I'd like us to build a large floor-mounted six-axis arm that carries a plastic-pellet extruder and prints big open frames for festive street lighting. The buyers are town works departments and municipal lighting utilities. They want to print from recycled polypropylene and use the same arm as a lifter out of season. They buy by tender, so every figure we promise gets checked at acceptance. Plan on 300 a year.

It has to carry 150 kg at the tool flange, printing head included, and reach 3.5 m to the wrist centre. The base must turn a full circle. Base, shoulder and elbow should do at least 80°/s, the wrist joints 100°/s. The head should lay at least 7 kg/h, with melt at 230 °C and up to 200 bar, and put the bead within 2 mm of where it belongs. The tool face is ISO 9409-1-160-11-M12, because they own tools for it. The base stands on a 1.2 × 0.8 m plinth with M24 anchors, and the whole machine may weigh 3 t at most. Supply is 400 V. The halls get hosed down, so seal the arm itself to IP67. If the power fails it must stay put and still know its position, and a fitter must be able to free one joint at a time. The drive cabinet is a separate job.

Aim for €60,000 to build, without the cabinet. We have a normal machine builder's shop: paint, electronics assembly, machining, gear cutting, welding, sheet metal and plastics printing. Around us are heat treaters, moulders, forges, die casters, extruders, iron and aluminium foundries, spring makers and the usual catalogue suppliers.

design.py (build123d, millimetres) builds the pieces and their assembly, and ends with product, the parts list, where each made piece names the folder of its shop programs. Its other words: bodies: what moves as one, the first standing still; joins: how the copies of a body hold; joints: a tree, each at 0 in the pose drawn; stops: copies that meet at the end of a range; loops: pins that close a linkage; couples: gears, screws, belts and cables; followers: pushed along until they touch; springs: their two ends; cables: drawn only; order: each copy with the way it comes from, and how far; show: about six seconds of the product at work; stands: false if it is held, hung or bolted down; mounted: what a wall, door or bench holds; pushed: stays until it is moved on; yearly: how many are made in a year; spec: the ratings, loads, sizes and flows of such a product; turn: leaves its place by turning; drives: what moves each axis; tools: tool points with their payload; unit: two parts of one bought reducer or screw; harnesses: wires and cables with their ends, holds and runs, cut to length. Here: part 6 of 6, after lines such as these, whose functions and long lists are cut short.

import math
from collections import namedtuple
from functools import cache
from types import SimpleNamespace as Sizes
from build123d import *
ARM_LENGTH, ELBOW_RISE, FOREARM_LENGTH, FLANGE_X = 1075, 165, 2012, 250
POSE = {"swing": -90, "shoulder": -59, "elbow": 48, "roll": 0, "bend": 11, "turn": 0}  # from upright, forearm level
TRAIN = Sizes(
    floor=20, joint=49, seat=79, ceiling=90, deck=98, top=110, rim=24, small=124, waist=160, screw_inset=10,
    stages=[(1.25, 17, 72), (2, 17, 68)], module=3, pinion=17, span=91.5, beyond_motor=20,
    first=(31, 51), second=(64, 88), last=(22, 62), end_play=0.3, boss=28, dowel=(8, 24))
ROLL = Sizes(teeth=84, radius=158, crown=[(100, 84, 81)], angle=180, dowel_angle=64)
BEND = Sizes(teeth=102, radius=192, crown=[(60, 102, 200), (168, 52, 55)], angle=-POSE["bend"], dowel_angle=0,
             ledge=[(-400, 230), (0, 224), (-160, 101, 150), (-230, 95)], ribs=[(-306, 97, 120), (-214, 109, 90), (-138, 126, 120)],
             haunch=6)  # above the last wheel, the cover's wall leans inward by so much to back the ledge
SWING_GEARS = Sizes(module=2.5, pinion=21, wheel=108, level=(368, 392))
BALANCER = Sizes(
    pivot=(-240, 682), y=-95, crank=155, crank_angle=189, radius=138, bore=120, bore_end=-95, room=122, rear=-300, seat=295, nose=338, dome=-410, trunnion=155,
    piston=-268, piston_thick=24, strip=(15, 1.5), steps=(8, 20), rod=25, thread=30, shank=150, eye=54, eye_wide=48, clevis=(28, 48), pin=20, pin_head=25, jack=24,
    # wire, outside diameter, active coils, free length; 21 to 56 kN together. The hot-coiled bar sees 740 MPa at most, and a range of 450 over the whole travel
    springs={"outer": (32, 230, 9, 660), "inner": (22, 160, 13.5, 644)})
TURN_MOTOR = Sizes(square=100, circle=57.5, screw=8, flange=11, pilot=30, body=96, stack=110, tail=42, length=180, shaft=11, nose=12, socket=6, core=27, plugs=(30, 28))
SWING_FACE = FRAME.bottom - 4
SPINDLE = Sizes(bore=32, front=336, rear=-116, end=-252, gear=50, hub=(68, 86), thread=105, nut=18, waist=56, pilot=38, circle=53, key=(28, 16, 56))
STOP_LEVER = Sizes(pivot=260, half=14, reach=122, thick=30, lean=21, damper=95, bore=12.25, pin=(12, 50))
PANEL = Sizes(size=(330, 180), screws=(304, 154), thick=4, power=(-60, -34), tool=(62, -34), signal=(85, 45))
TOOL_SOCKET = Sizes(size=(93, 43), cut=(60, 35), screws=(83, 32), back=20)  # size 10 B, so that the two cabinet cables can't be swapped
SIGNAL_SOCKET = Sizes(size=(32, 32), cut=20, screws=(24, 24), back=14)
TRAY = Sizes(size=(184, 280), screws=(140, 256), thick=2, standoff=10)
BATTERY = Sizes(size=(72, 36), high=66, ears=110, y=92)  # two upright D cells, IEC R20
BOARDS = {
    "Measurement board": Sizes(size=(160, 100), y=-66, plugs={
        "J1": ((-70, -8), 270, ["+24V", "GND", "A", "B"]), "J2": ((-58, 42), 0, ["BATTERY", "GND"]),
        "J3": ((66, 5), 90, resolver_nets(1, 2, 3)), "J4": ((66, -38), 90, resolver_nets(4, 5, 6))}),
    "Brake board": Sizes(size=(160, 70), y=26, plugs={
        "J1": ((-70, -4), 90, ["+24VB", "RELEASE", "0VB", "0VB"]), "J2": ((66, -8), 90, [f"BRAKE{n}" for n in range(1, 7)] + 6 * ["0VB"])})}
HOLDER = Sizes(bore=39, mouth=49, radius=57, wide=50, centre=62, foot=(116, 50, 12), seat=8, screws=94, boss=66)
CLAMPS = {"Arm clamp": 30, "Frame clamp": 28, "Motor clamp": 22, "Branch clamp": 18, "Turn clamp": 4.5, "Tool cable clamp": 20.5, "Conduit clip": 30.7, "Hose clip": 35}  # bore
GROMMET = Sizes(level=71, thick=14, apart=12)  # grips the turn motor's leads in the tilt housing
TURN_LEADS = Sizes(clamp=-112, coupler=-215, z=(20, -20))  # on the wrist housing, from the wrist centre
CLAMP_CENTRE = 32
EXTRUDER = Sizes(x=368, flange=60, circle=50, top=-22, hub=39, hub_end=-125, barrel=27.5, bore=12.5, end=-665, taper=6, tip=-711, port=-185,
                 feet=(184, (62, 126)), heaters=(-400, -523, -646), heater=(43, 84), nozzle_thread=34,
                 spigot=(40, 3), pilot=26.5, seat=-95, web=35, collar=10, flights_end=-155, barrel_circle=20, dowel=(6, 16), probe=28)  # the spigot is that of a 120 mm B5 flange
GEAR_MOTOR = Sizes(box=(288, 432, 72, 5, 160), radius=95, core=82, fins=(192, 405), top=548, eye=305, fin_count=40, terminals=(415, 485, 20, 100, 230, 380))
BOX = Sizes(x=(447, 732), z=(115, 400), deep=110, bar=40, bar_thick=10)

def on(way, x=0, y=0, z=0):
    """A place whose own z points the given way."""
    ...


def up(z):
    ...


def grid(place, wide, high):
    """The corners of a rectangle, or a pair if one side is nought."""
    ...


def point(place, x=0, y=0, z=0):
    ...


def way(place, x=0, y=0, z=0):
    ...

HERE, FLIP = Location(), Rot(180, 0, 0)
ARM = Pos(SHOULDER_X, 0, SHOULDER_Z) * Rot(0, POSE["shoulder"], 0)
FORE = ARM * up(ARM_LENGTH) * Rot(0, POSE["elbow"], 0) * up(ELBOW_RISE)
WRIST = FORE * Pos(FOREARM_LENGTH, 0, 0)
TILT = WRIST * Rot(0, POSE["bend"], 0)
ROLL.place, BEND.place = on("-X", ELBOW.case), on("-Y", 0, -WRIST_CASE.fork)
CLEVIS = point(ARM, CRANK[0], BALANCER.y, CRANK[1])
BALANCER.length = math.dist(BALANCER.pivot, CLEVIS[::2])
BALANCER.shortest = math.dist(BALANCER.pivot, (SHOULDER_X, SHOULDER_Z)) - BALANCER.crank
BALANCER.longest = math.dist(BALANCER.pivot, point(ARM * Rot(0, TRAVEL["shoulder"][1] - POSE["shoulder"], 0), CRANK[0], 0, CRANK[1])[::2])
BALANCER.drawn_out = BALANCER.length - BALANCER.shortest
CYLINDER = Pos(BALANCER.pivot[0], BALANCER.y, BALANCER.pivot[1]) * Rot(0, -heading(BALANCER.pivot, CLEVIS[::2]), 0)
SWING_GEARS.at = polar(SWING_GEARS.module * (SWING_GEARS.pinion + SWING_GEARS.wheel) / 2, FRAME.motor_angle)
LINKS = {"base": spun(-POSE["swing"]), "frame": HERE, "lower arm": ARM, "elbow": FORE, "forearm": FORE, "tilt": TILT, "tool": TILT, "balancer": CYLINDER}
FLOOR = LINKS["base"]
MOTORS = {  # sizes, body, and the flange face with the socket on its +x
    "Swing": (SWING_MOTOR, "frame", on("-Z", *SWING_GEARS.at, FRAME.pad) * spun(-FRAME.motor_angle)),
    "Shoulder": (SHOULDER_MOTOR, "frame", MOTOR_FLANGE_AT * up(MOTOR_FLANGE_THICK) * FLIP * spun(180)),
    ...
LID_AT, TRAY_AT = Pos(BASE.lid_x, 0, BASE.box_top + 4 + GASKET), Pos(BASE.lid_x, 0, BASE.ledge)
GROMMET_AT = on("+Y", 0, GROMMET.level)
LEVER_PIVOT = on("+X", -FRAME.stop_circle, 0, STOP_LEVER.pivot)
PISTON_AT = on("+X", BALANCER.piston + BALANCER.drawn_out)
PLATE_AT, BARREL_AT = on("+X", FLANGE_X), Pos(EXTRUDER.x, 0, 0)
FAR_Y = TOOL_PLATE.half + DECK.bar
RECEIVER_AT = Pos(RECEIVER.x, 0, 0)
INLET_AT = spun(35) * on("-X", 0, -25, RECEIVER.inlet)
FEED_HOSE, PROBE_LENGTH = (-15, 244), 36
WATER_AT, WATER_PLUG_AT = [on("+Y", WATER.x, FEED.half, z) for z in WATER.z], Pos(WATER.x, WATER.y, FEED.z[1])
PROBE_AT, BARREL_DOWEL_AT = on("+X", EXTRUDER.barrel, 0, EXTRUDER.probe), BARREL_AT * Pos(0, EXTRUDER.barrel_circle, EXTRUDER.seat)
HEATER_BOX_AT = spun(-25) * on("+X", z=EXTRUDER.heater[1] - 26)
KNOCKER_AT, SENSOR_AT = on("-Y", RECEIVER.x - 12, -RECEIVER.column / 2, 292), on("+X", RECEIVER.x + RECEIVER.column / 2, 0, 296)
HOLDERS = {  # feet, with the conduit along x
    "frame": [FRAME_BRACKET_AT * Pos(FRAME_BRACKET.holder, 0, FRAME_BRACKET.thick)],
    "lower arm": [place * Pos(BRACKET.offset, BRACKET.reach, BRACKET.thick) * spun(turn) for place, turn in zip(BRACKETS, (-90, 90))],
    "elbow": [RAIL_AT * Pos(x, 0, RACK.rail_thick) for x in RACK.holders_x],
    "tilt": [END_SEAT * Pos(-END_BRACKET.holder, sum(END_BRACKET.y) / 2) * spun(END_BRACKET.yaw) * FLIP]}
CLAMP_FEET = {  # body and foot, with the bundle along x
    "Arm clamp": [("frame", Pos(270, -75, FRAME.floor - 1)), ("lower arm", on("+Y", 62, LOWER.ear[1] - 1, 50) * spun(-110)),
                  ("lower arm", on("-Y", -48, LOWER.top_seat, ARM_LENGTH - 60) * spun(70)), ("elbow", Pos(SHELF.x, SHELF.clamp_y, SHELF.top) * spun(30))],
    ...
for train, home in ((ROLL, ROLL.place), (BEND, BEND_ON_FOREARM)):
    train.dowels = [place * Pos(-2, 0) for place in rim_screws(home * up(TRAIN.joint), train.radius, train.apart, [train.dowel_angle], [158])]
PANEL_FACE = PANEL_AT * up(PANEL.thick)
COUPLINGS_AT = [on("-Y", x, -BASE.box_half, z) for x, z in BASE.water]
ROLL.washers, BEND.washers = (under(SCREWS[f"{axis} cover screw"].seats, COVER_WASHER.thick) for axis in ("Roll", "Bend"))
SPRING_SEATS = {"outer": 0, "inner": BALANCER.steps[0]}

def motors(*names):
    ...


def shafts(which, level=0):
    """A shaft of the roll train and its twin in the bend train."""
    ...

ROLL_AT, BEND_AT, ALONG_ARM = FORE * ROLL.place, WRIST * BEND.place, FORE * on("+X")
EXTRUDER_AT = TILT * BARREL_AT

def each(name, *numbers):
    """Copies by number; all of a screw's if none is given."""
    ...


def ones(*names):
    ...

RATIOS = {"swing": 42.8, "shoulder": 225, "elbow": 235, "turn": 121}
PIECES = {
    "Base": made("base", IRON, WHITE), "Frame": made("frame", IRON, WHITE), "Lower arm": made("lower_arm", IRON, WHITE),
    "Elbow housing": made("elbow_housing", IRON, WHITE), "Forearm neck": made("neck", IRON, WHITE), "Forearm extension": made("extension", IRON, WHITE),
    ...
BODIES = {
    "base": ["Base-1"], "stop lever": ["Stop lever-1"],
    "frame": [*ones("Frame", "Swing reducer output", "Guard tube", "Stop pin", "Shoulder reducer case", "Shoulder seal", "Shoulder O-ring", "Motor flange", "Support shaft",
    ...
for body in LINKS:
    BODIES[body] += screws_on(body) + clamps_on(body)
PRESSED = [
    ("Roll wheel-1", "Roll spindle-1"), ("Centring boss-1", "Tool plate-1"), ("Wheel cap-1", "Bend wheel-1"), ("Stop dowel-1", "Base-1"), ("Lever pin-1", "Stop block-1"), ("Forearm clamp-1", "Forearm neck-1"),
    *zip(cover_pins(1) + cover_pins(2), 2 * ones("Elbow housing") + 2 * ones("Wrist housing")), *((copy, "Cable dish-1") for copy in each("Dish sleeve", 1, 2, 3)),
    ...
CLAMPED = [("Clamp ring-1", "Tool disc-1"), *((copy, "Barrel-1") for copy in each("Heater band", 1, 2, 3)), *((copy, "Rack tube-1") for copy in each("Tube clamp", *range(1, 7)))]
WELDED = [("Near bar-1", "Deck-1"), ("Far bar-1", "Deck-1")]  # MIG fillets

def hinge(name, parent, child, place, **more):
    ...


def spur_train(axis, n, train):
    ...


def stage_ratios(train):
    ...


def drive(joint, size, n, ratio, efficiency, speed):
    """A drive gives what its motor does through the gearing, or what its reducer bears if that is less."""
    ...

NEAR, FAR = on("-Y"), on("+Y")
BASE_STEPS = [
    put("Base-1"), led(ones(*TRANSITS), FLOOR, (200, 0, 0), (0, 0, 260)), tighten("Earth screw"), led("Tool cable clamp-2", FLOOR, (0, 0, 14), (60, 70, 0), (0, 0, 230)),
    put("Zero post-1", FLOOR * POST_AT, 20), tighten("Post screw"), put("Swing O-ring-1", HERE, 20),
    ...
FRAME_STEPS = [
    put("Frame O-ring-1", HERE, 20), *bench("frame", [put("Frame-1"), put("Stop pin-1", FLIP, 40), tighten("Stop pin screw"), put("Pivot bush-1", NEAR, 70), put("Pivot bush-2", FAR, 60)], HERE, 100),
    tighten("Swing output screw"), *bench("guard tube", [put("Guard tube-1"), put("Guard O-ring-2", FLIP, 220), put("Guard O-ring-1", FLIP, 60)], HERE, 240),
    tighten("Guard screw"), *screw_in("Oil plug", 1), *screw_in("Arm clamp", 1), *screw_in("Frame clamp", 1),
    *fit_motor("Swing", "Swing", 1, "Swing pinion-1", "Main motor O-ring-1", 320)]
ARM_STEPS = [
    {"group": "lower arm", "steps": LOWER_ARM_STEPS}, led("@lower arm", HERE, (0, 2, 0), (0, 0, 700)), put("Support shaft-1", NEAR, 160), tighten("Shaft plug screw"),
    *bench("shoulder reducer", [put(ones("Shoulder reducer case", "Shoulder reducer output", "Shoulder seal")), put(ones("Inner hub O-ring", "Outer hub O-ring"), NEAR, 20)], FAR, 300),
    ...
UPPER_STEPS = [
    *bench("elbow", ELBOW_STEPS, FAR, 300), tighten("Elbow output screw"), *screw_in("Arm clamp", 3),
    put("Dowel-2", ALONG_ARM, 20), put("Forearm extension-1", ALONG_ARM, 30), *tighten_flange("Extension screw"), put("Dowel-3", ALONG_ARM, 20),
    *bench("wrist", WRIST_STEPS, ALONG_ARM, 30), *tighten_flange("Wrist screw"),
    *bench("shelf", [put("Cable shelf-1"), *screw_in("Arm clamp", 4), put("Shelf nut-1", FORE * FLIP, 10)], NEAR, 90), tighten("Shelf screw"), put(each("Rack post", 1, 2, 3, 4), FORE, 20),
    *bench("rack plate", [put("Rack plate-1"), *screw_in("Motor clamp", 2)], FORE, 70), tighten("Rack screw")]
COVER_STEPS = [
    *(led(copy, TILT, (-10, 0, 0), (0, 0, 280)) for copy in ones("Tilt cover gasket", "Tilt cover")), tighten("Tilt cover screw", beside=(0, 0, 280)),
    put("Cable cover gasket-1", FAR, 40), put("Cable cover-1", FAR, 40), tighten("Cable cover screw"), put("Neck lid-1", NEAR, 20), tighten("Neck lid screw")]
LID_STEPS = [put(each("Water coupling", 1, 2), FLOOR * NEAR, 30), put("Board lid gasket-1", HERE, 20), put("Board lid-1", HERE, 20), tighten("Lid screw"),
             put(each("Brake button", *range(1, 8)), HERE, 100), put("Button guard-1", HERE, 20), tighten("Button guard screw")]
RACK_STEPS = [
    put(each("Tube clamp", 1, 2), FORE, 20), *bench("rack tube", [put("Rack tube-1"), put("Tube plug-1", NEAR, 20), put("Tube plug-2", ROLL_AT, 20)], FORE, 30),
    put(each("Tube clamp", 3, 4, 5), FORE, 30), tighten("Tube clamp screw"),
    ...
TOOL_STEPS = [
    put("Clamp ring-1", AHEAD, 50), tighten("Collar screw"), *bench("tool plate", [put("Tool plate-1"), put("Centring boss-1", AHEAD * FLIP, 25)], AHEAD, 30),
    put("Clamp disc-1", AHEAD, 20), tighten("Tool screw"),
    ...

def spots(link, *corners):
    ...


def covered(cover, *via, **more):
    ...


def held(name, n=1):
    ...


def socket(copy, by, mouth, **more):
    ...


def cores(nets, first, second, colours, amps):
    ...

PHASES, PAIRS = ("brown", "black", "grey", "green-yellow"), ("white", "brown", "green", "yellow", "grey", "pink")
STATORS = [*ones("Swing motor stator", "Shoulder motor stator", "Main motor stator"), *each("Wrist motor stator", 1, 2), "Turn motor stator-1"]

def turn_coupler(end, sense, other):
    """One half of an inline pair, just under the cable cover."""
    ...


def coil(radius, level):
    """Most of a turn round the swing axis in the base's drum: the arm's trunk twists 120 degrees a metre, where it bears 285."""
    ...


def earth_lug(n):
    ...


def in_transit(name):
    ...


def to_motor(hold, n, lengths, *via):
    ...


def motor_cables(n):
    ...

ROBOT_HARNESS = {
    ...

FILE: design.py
    "runs": [
        covered("ties", "power", 290, "trunk"), covered("ties", "wrist power", 315, "trunk"), ["power", 380, *spots(FLOOR, (-530, 65, 60), (-610, 150, 70), (-605, 140, 140)), "earth"],
        covered("tape", "wrist power", 265, *spots(FLOOR, (-545, 68, 95), (-610, 68, 110), (-605, 40, 170)), "brake supply"), covered("ties", "brakes", 215, *spots(FLOOR, (-405, 25, 175)), "trunk"),
        ["resolvers 1-3", 235, *spots(FLOOR, (-395, -40, 180)), "trunk"], ["resolvers 4-6", 240, *spots(FLOOR, (-400, -70, 180)), "trunk"],
        # the stiffer trunk to motors 1 and 2 takes only the start of the coil: it twists 190 degrees a metre, where it bears 240
        covered("grey sleeve", "trunk", 920, *coil(120, 135)[:2], *spots(HERE, (10, 10, 300), (15, 20, 470), (45, 85, 510)), "frame"),
        *to_motor("frame", 1, (600, 610), *spots(HERE, (40, 290, 540), (-70, 420, 660), (-170, 385, 700))),
        *to_motor("frame", 2, (610, 615), *spots(HERE, (75, 280, 560), (90, 460, 710))),
        covered("grey sleeve", "trunk", 1480, *coil(180, 130), *spots(HERE, (15, -25, 300), (15, -20, 470), (110, -30, 545)), "shoulder"),
        covered("grey sleeve", "shoulder", 675, *spots(HERE, (440, -90, 520), (510, -130, 680), (480, -150, 800)), "arm foot"),
        covered("sleeve", "arm foot", 1012, *spots(ARM, (10, -170, 300), (-20, -230, 660), (-62, -265, 900)), "arm head"),
        covered("sleeve", "arm head", 820, *spots(FORE, (-100, -310, -60), (-60, -260, 100), (30, -230, 140), (180, -160, 140)), "shelf"),
        covered("ties", "shelf", 430, *spots(FORE, (420, 30, 185), (370, 150, 120)), "chin"),
        *to_motor("chin", 3, (445, 490), *spots(FORE, (335, 220, -170), (290, 320, -200))),
        covered("ties", "shelf", 345, *spots(FORE, (430, 40, 180)), "rack"),
        *to_motor("rack", 4, (600, 615), *spots(FORE, (180, 190, 170), (60, 400, 130), (12, 440, 40))),
        covered("ties", "rack", 665, *spots(FORE, (0, 140, 190), (-190, 140, 180)), "roll"),
        ["roll", 1400, *spots(FORE, (-305, 95, -70), (-395, 45, -90), (-405, 5, -15), (SPINDLE.end, 0, 0), (400, 0, 0)), "neck"],
        *to_motor("neck", 5, (1060, 1070), *spots(FORE, (1100, 10, -30), (1560, 40, 0))),
        *to_motor("neck", 6, (1280, 1305), *spots(FORE, (1100, -10, -20)), *spots(WRIST, (-400, 10, 40), (-345, 60, 48), (-330, 135, 25)))],
    "wires": [["PE", "power.13", "earth.1", "10 mm2 green-yellow"], ["+24VB", "wrist power.13", "brake supply.1", "AWG20 red", 3], ["RELEASE", "wrist power.14", "brake supply.2", "AWG20 orange", 3],
              ["0VB", "wrist power.15", "brake supply.3", "AWG20 blue", 1.5], ["0VB", "wrist power.16", "brake supply.4", "AWG20 blue", 1.5]],
    "cables": [cable for n in range(1, 7) for cable in motor_cables(n)]}


def turn_lead(name, end, tail, cores):
    """The turn motor comes with two leads of fine loose cores, the resolver's twisted in pairs, each in a tinned copper braid.

    They twist along the bend axis from the grommet in the tilt housing on: 1800 degrees a metre at most, where they bear 2500."""
    k = "mr".index(end[0])
    hole = grid(TILT * GROMMET_AT, 0, GROMMET.apart)[k]
    return {"name": name, "after": "Turn clamp-2",
            "ends": {"motor": socket(STATORS[5], "mould", hole * up(TURN_MOTOR.tail + 8 - GROMMET.level)), end: turn_coupler(end, 1, "Robot")},
            "holds": {"tilt": {"by": "Bend grommet-1", "at": point(hole), "along": way(hole, z=1)}, "wrist": held("Turn clamp", k + 1)},
            "runs": [covered("grey braid", "motor", 21, "tilt", 200, point(hole, z=70), point(WRIST, -45, 172, TURN_LEADS.z[k] / 2), "wrist", tail, end)],
            "wires": [[net, f"motor.{pin}", f"{end}.{pin}", f"{size} PTFE flex {colour}", amps] for pin, (net, size, colour, amps) in enumerate(cores, 1)]}


TURN_HARNESSES = [
    turn_lead("Turn motor", "m6", 52, [(net, size, colour, amps) for cable, size in zip(motor_cables(6), ("AWG20 600 V", "AWG24 600 V")) for net, _, _, colour, amps in cable["cores"]]),
    turn_lead("Turn resolver", "r6", 64, [(net, "AWG26", colour, amps) for net, _, _, colour, amps in motor_cables(6)[-1]["cores"]])]
SERIAL_HARNESS = {
    "name": "Serial", "after": "Signal socket screw-1",
    "ends": {"socket": socket("Signal socket-1", "solder", FLOOR * PANEL_FACE * Pos(*PANEL.signal, -SIGNAL_SOCKET.back) * FLIP, pitch=3), "board": {"board": "Measurement board-1", "ref": "J1"}},
    "runs": [covered("twisted", "socket", 85, *spots(FLOOR, (-590, -80, 160)), "board")],
    "wires": [[net, f"socket.{n}", f"board.{n}", f"AWG24 {colour}", 0.2] for n, (net, colour) in enumerate(zip(BOARDS["Measurement board"].plugs["J1"][2], ("red", "black", "white", "green")), 1)]}
BATTERY_HARNESS = {
    "name": "Battery", "after": "Tray screw-1",
    "ends": {"pack": socket("Battery-1", "lead", FLOOR * TRAY_AT * Pos(-25, BATTERY.y, TRAY.thick + BATTERY.high), pitch=3), "board": {"board": "Measurement board-1", "ref": "J2"}},
    "runs": [covered("twisted", "pack", 170, *spots(FLOOR, (-562, 55, 195)), "board")],
    "wires": [["BATTERY", "pack.1", "board.1", "AWG24 red", 0.05], ["GND", "pack.2", "board.2", "AWG24 black", 0.05]]}


def gland(copy, mouth):
    return socket(copy, "mould", TILT * mouth)


def extruder_lead(name, start, length, through, end, kind, nets, colours, amps):
    """A cable between the glands of two of the extruder's units."""
    return {"name": name, "ends": {"unit": start, "box": end}, "runs": [["unit", length, *spots(TILT, *through), "box"]],
            "cables": [{"kind": kind, "from": "unit", "to": "box", "cores": cores(nets, range(1, 13), range(1, 13), colours, amps)}]}


def in_holder(body, n=0, x=0):
    return point(LINKS[body] * HOLDERS[body][n], x, 0, HOLDER.centre)


def gripped(copy, body, n=0, swivel=HERE):
    return {"by": f"Conduit holder-{copy}", "at": in_holder(body, n), "along": way(LINKS[body] * HOLDERS[body][n] * swivel, 1)}


CONDUIT, HEATER_NETS, SENSOR_NETS = "conduit 59", ["HEAT1", "HEAT2", "HEAT3", "PE", "N"], [f"TC{n}{pole}" for n in (1, 2, 3) for pole in "+-"]
# It hangs free from the rail to the flange, with the slack for the forearm's roll in a bight behind the wrist. From its end, a thin corrugated
# conduit takes the turns of axis 6, close along the extruder's far side
HOSE_PACKAGE = {
    "name": "Hose package", "after": "Conduit clip-1",
    "ends": {"base": socket("Tool socket-1", "heavy-duty 23", FLOOR * PANEL_FACE * Pos(*PANEL.tool, -TOOL_SOCKET.back) * FLIP, amps=16, fitted_in_place=True),
             "box": gland("Junction box-1", on("-Z", 630, 195, BOX.z[0])), "earth": {**earth_lug(2), "after": "Earth screw-2"},
             **{f"water {n}": socket(f"Water coupling-{n}", "fitting", FLOOR * place * up(-20) * FLIP) for n, place in enumerate(COUPLINGS_AT, 1)},
             **{f"throat {n}": socket(f"Water fitting-{n}", "fitting", TILT * place * up(16)) for n, place in enumerate(WATER_AT, 1)}},
    "holds": {"trunk": in_transit("Tool cable transit"), "drum": held("Tool cable clamp", 2), "lug": held("Tool cable clamp"), "arm foot": gripped(2, "lower arm"), "arm head": gripped(3, "lower arm", 1, Rot(0, 21, -1)),
              "rail back": gripped(4, "elbow", 0, Rot(0, -2, -22)), "rail middle": gripped(5, "elbow", 1, Rot(0, -3, 9)), "rail front": gripped(6, "elbow", 2, Rot(0, 12, -14)),
              "wrist": gripped(7, "tilt", 0, Rot(0, 1, 10)), "tool": held("Conduit clip")},
    "runs": [
        covered("ties", "base", 290, "trunk"), ["base", 380, *spots(FLOOR, (-530, -105, 60), (-605, -150, 70), (-605, -140, 140)), "earth"],
        covered("ties", "trunk", 130, "drum"), ["water 1", 155, "drum"], ["water 2", 170, "drum"],
        covered("ties", "drum", 1130, *spots(HERE, (5, -35, 125), (-20, -15, 300), (-20, 15, 470), (40, 65, 620), (10, 100, 780), (-110, 125, 790)), "lug"),
        covered("ties", "lug", 1740, *spots(HERE, (-370, 10, 820), (-390, -150, 850), (-350, -300, 802), (-354, -370, 702), (-270, -385, 610)), in_holder("frame", 0, -40), in_holder("frame", 0, 40),
                *spots(HERE, (84, -395, 535), (234, -400, 569), (300, -402, 704), (257, -402, 823)), "arm foot"),
        covered(CONDUIT, "arm foot", 829, "arm head"),
        covered(CONDUIT, "arm head", 1640, *spots(FORE, (-30, -300, 100), (-100, -140, 320), (-260, -80, 240), (-10, 40, 210), (20, 320, 410)), "rail back"),
        covered(CONDUIT, "rail back", 225, "rail middle", 224, "rail front"),
        covered(CONDUIT, "rail front", 2200, *spots(WRIST, (-960, 80, 290), (-660, 380, 510), (-500, 370, 430), (-380, 730, 150), (-370, 510, -40), (30, 440, -50)), "wrist"),
        covered("grey conduit 23", "wrist", 1320, *spots(TILT, (220, 290, 30), (460, 290, 50), (480, 240, 210), (390, 370, 380), (250, 150, 290)), "tool"),
        covered("ties", "tool", 445, *spots(TILT, (400, 165, -20), (560, 195, -15)), "box"),
        ["tool", 360, *spots(TILT, (385, 140, -120)), "throat 1"], ["tool", 310, *spots(TILT, (385, 130, -90)), "throat 2"]],
    "wires": [["PE", "base.PE3", "earth.1", "2.5 mm2 green-yellow"]],
    "cables": [{"kind": f"{size} grey {kind}robot cable", "from": "base", "to": "box", "cores": cores(nets, pins, pins, colours, amps)} for size, kind, nets, pins, colours, amps in (
        ("4x1.5", "screened ", ["U7", "V7", "W7", "PE"], (1, 2, 3, "PE1"), PHASES, 5), ("5x1.5", "", HEATER_NETS, (5, 6, 7, "PE2", 9), (*PHASES, "blue"), 3),
        ("6x0.25", "screened thermocouple ", SENSOR_NETS, range(10, 16), PAIRS, 0), ("4x0.25", "", ["+24VS", "0VS", "LEVEL", "KNOCK"], range(16, 20), PAIRS, 0.6))]
    + [{"kind": "PU hose 6x4", "d": 6, "from": f"water {n}", "to": f"throat {n}"} for n in (1, 2)]}
TERMINAL_X = GEAR_MOTOR.box[1] + 17

HARNESSES = [
    ROBOT_HARNESS, *TURN_HARNESSES, SERIAL_HARNESS, BATTERY_HARNESS, HOSE_PACKAGE,
    *(extruder_lead(f"Heater {n}", gland(f"Heater band-{n}", BARREL_AT * up(z) * HEATER_BOX_AT * on("+X", 15, 0, EXTRUDER.heater[0] + 11)), length,
                    [(420, 22 + 9 * n, z + 95), (418, 27 + 9 * n, -200)], gland("Terminal box-1", on("-Z", TERMINAL_X, 14 * n - 16, 10)), "3x0.75 brown silicone cable",
                    [f"HEAT{n}", "N", "PE"], ("brown", "blue", "green-yellow"), 3) for n, (z, length) in enumerate(zip(EXTRUDER.heaters, (400, 530, 665)), 1)),
    *(extruder_lead(f"Thermocouple {n}", gland(f"Thermocouple-{n}", BARREL_AT * up(z) * PROBE_AT * up(PROBE_LENGTH)), length,
                    [(466, 8, z + 48), (440, 26 + 8 * n, z + 100), (436, 30 + 8 * n, -200)], gland("Terminal box-1", on("-Z", TERMINAL_X + 12, 14 * n - 9, 10)),
                    "2x0.25 grey screened thermocouple cable", SENSOR_NETS[2 * n - 2:2 * n], ("black", "white"), 0) for n, (z, length) in enumerate(zip(EXTRUDER.heaters, (445, 570, 700)), 1)),
    extruder_lead("Heater supply", gland("Terminal box-1", on("+Y", TERMINAL_X, 50, 30)), 200, [(470, 130, 20)], gland("Junction box-1", on("-Z", 490, 190, BOX.z[0])), "5x1.5 grey cable",
                  HEATER_NETS, (*PHASES, "blue"), 3),
    extruder_lead("Thermocouple link", gland("Terminal box-1", on("+Y", TERMINAL_X, 50, 50)), 200, [(458, 130, 35)], gland("Junction box-1", on("-Z", 466, 190, BOX.z[0])),
                  "6x0.25 grey screened thermocouple cable", SENSOR_NETS, PAIRS, 0),
    extruder_lead("Knocker", gland("Knocker-1", KNOCKER_AT * Pos(-29, 0) * FLIP), 160, [], gland("Junction box-1", on("-Y", 505, FAR_Y + BOX.bar_thick, 265)),
                  "2x0.25 black cable", ["KNOCK", "0VS"], ("brown", "blue"), 0.5),
    extruder_lead("Screw drive", gland("Gear motor-1", on("+X", GEAR_MOTOR.terminals[1], 78, 352)), 355, [(582, 100, 411), (634, 150, 450), (679, 180, 465)],
                  gland("Junction box-1", Pos(714, 200, BOX.z[1])), "4x1.5 grey screened cable", ["U7", "V7", "W7", "PE"], PHASES, 5),
    extruder_lead("Level", gland("Level sensor-1", SENSOR_AT * up(34)), 300, [(640, 30, 330), (640, 100, 430), (660, 150, 445)], gland("Junction box-1", Pos(670, 175, BOX.z[1])),
                  "3x0.25 grey cable", ["+24VS", "0VS", "LEVEL"], ("brown", "blue", "black"), 0.02)]


def through(body, place, *at, heading=(1, 0, 0)):
    return [body, point(LINKS[body] * place, *at), way(LINKS[body] * place, *heading)]


def in_clip(n, sense=1):
    return through(*CLAMP_FEET["Hose clip"][n - 1], 0, 0, CLAMP_CENTRE, heading=(sense, 0, 0))


# The pellet hose is only drawn. It slides in its clips, and is long enough for printing; for the whole travel of axes 1, 4 and 6 it is pulled off the receiver
HOSES = [
    {"d": CLAMPS["Hose clip"] - 1, "finish": "#cdbfae plastic", "through": [  # pellet hose
        through("base", FLOOR.inverse(), 520, -720, 18, heading=(-1, 0.3, 0)), through("base", FLOOR.inverse(), 170, -560, 245, heading=(-1, 0.35, 0.15)),
        through("frame", HERE, -215, -470, 480, heading=(-0.1, 0.1, 1)), in_clip(1),
        through("frame", HERE, 215, -600, 616, heading=(0.85, -0.35, 0.4)), through("frame", HERE, 345, -620, 790, heading=(-0.2, 0.5, 0.85)),
        in_clip(2), through("lower arm", HERE, -100, -480, 800, heading=(0, 0, 1)), in_clip(3),
        through("lower arm", ARM.inverse() * FORE, -150, -450, -20, heading=(0.7, 0.3, 0.6)), through("elbow", HERE, 50, -220, 265, heading=(0.25, 0.65, 0.7)), in_clip(4), in_clip(5), in_clip(6),
        through("elbow", HERE, 985, 200, 468, heading=(1, 0.6, -0.3)), through("elbow", HERE, 1150, 420, 408, heading=(0.6, 0.8, -0.1)), through("elbow", HERE, 1345, 520, 414, heading=(1, -0.15, -0.1)),
        through("forearm", HERE, 1600, 250, 305, heading=(0.65, -0.75, -0.25)), through("forearm", HERE, 1990, -240, 135, heading=(1, -0.1, 0)),
        through("tool", HERE, 320, -190, 415, heading=(0.6, 0.2, 0.75)), through("tool", RECEIVER_AT * INLET_AT, 0, 0, 70, heading=(0, 0, -1))]}]

product = {
    "name": "Six-axis industrial arm, 150 kg at 3.5 m, with a pellet extruder",
    "yearly": 300,
    "pieces": PIECES,
    "bodies": BODIES,
    "joins": [[*pair, how] for how, pairs in (("press", PRESSED), ("clamp", CLAMPED), ("weld", WELDED)) for pair in pairs],
    "joints": [
        hinge("swing", "base", "frame", up(SWING_FACE)), hinge("shoulder", "frame", "lower arm", ARM * FAR),
        # The forearm goes over backward only with the lower arm raised. The bend's range is the bare robot's: even with the extruder
        # turned across the wrist, its clamp ring and carrier meet the wrist housing past -128 and 122 degrees
        hinge("elbow", "lower arm", "elbow", ARM * up(ARM_LENGTH) * FAR, after={"shoulder": -POSE["shoulder"]}),
        hinge("roll", "elbow", "forearm", ALONG_ARM), hinge("bend", "forearm", "tilt", WRIST * FAR, after={"turn": -107}), hinge("turn", "tilt", "tool", TILT * PLATE_AT),
        hinge("extrude", "tool", "screw", EXTRUDER_AT), hinge("centre gear", "frame", "centre gear", up(SWING_GEARS.level[0])),
        *(hinge(f"{axis.lower()} rotor", body, f"{axis.lower()} rotor", motors(axis)[0] * FLIP) for axis, (_, body, _) in MOTORS.items()),
        *(hinge(f"{axis} {stage}", body, f"{axis} {stage}", shafts(stage, TRAIN.joint)[k] * FLIP)
          for k, (axis, body) in enumerate((("roll", "elbow"), ("bend", "forearm"))) for stage in ("second", "first")),
        hinge("stop lever", "base", "stop lever", FLOOR * LEVER_PIVOT, range=[0, 2 * STOP_LEVER.lean]), hinge("balancer pivot", "frame", "balancer", CYLINDER * FAR),
        {"name": "balancer stroke", "type": "slide", "on": "balancer", "moves": "piston", "at": point(CYLINDER, BALANCER.nose), "axis": way(CYLINDER, 1),
         "range": [-math.ceil(BALANCER.drawn_out), math.ceil(BALANCER.longest - BALANCER.length)]}],
    "stops": [{"joint": "stop lever", "at": at, "between": ["Stop lever-1", damper]} for at, damper in zip((0, 2 * STOP_LEVER.lean), each("Damper", 1, 2))],
    "followers": [{"joint": "stop lever", "between": ones("Stop lever", "Stop pin"), "pushed": True}],
    "loops": [{"between": ["piston", "lower arm"], "at": CLEVIS, "axis": [0, 1, 0]}],
    "couples": [
        {"follows": "centre gear", "drive": "swing", "ratio": -RATIOS["swing"], "between": ones("Swing centre gear", "Swing reducer output"), "unit": True},
        {"follows": "swing rotor", "drive": "centre gear", "ratio": -SWING_GEARS.wheel / SWING_GEARS.pinion, "between": ones("Swing pinion", "Swing centre gear")},
        *({"follows": f"{axis} rotor", "drive": axis, "ratio": RATIOS[axis], "between": ones(f"{axis.capitalize()} input gear", f"{axis.capitalize()} reducer output"), "unit": True}
          for axis in ("shoulder", "elbow", "turn")),
        *spur_train("roll", 1, ROLL), *spur_train("bend", 2, BEND)],
    "springs": [{"copy": f"{which.capitalize()} spring-1", "from": ["balancer", point(CYLINDER, BALANCER.seat - step)], "to": ["piston", point(CYLINDER * PISTON_AT, z=step)]}
                for which, step in SPRING_SEATS.items()],
    # With the forearm level and 150 kg at the flange, the elbow holds 6.9 kN m. At full reach the balancer takes 8 of the shoulder's 15 kN m.
    "drives": [
        drive("swing", "Swing", 1, RATIOS["swing"] * SWING_GEARS.wheel / SWING_GEARS.pinion, 0.85, 100), drive("shoulder", "Shoulder", 1, RATIOS["shoulder"], 0.85, 90),
        drive("elbow", "Main", 1, RATIOS["elbow"], 0.85, 90), drive("roll", "Wrist", 1, math.prod(stage_ratios(ROLL)), 0.93, 170),
        drive("bend", "Wrist", 2, math.prod(stage_ratios(BEND)), 0.93, 120), drive("turn", "Turn", 1, RATIOS["turn"], 0.85, 190),
        {"joint": "extrude", "by": ones("Gear motor", "Gear motor shaft"), "rated": 160, "peak": 240, "speed": 720, "brake": False}],
    "tools": [{"on": "Tool disc-1", "at": point(TILT, FLANGE_X), "payload_kg": 150}],  # the extruder is part of it
    "harnesses": HARNESSES,
    "cables": HOSES,
    "order": BASE_STEPS + FRAME_STEPS + ARM_STEPS + UPPER_STEPS + COVER_STEPS + RACK_STEPS + TOOL_STEPS + LID_STEPS,
    "show": [
        {"move": {"swing": 40, "shoulder": 62, "elbow": -19, "bend": -43}, "seconds": 1.6},
        {"move": {"shoulder": 80, "elbow": -37, "bend": -43, "extrude": 600}, "seconds": 1},
        {"move": {"swing": 75, "extrude": 1200}, "seconds": 1},
        {"move": {"shoulder": 62, "elbow": -19, "roll": 25, "turn": -40, "extrude": 1800}, "seconds": 1},
        {"move": {"swing": 0, "shoulder": 0, "elbow": 0, "roll": 0, "bend": 0, "turn": 0}, "seconds": 1.8}],
    "spec": {"grams": 2560000, "volts": 400, "ip": 67, "hot": {copy: 230 for copy in each("Heater band", 1, 2, 3)}, "mates": [["Tool disc-1", "PCD 160"]],
             "loads": [{"in": "Barrel-1", "bar": 200}],
             "flows": [{"of": "plastic pellets", "bar": 0, "in": point(TILT * RECEIVER_AT * INLET_AT, z=70), "out": point(EXTRUDER_AT, z=EXTRUDER.tip + 2), "bore": 2}]},
    "stands": False,
    "mounted": ["Base-1"]}
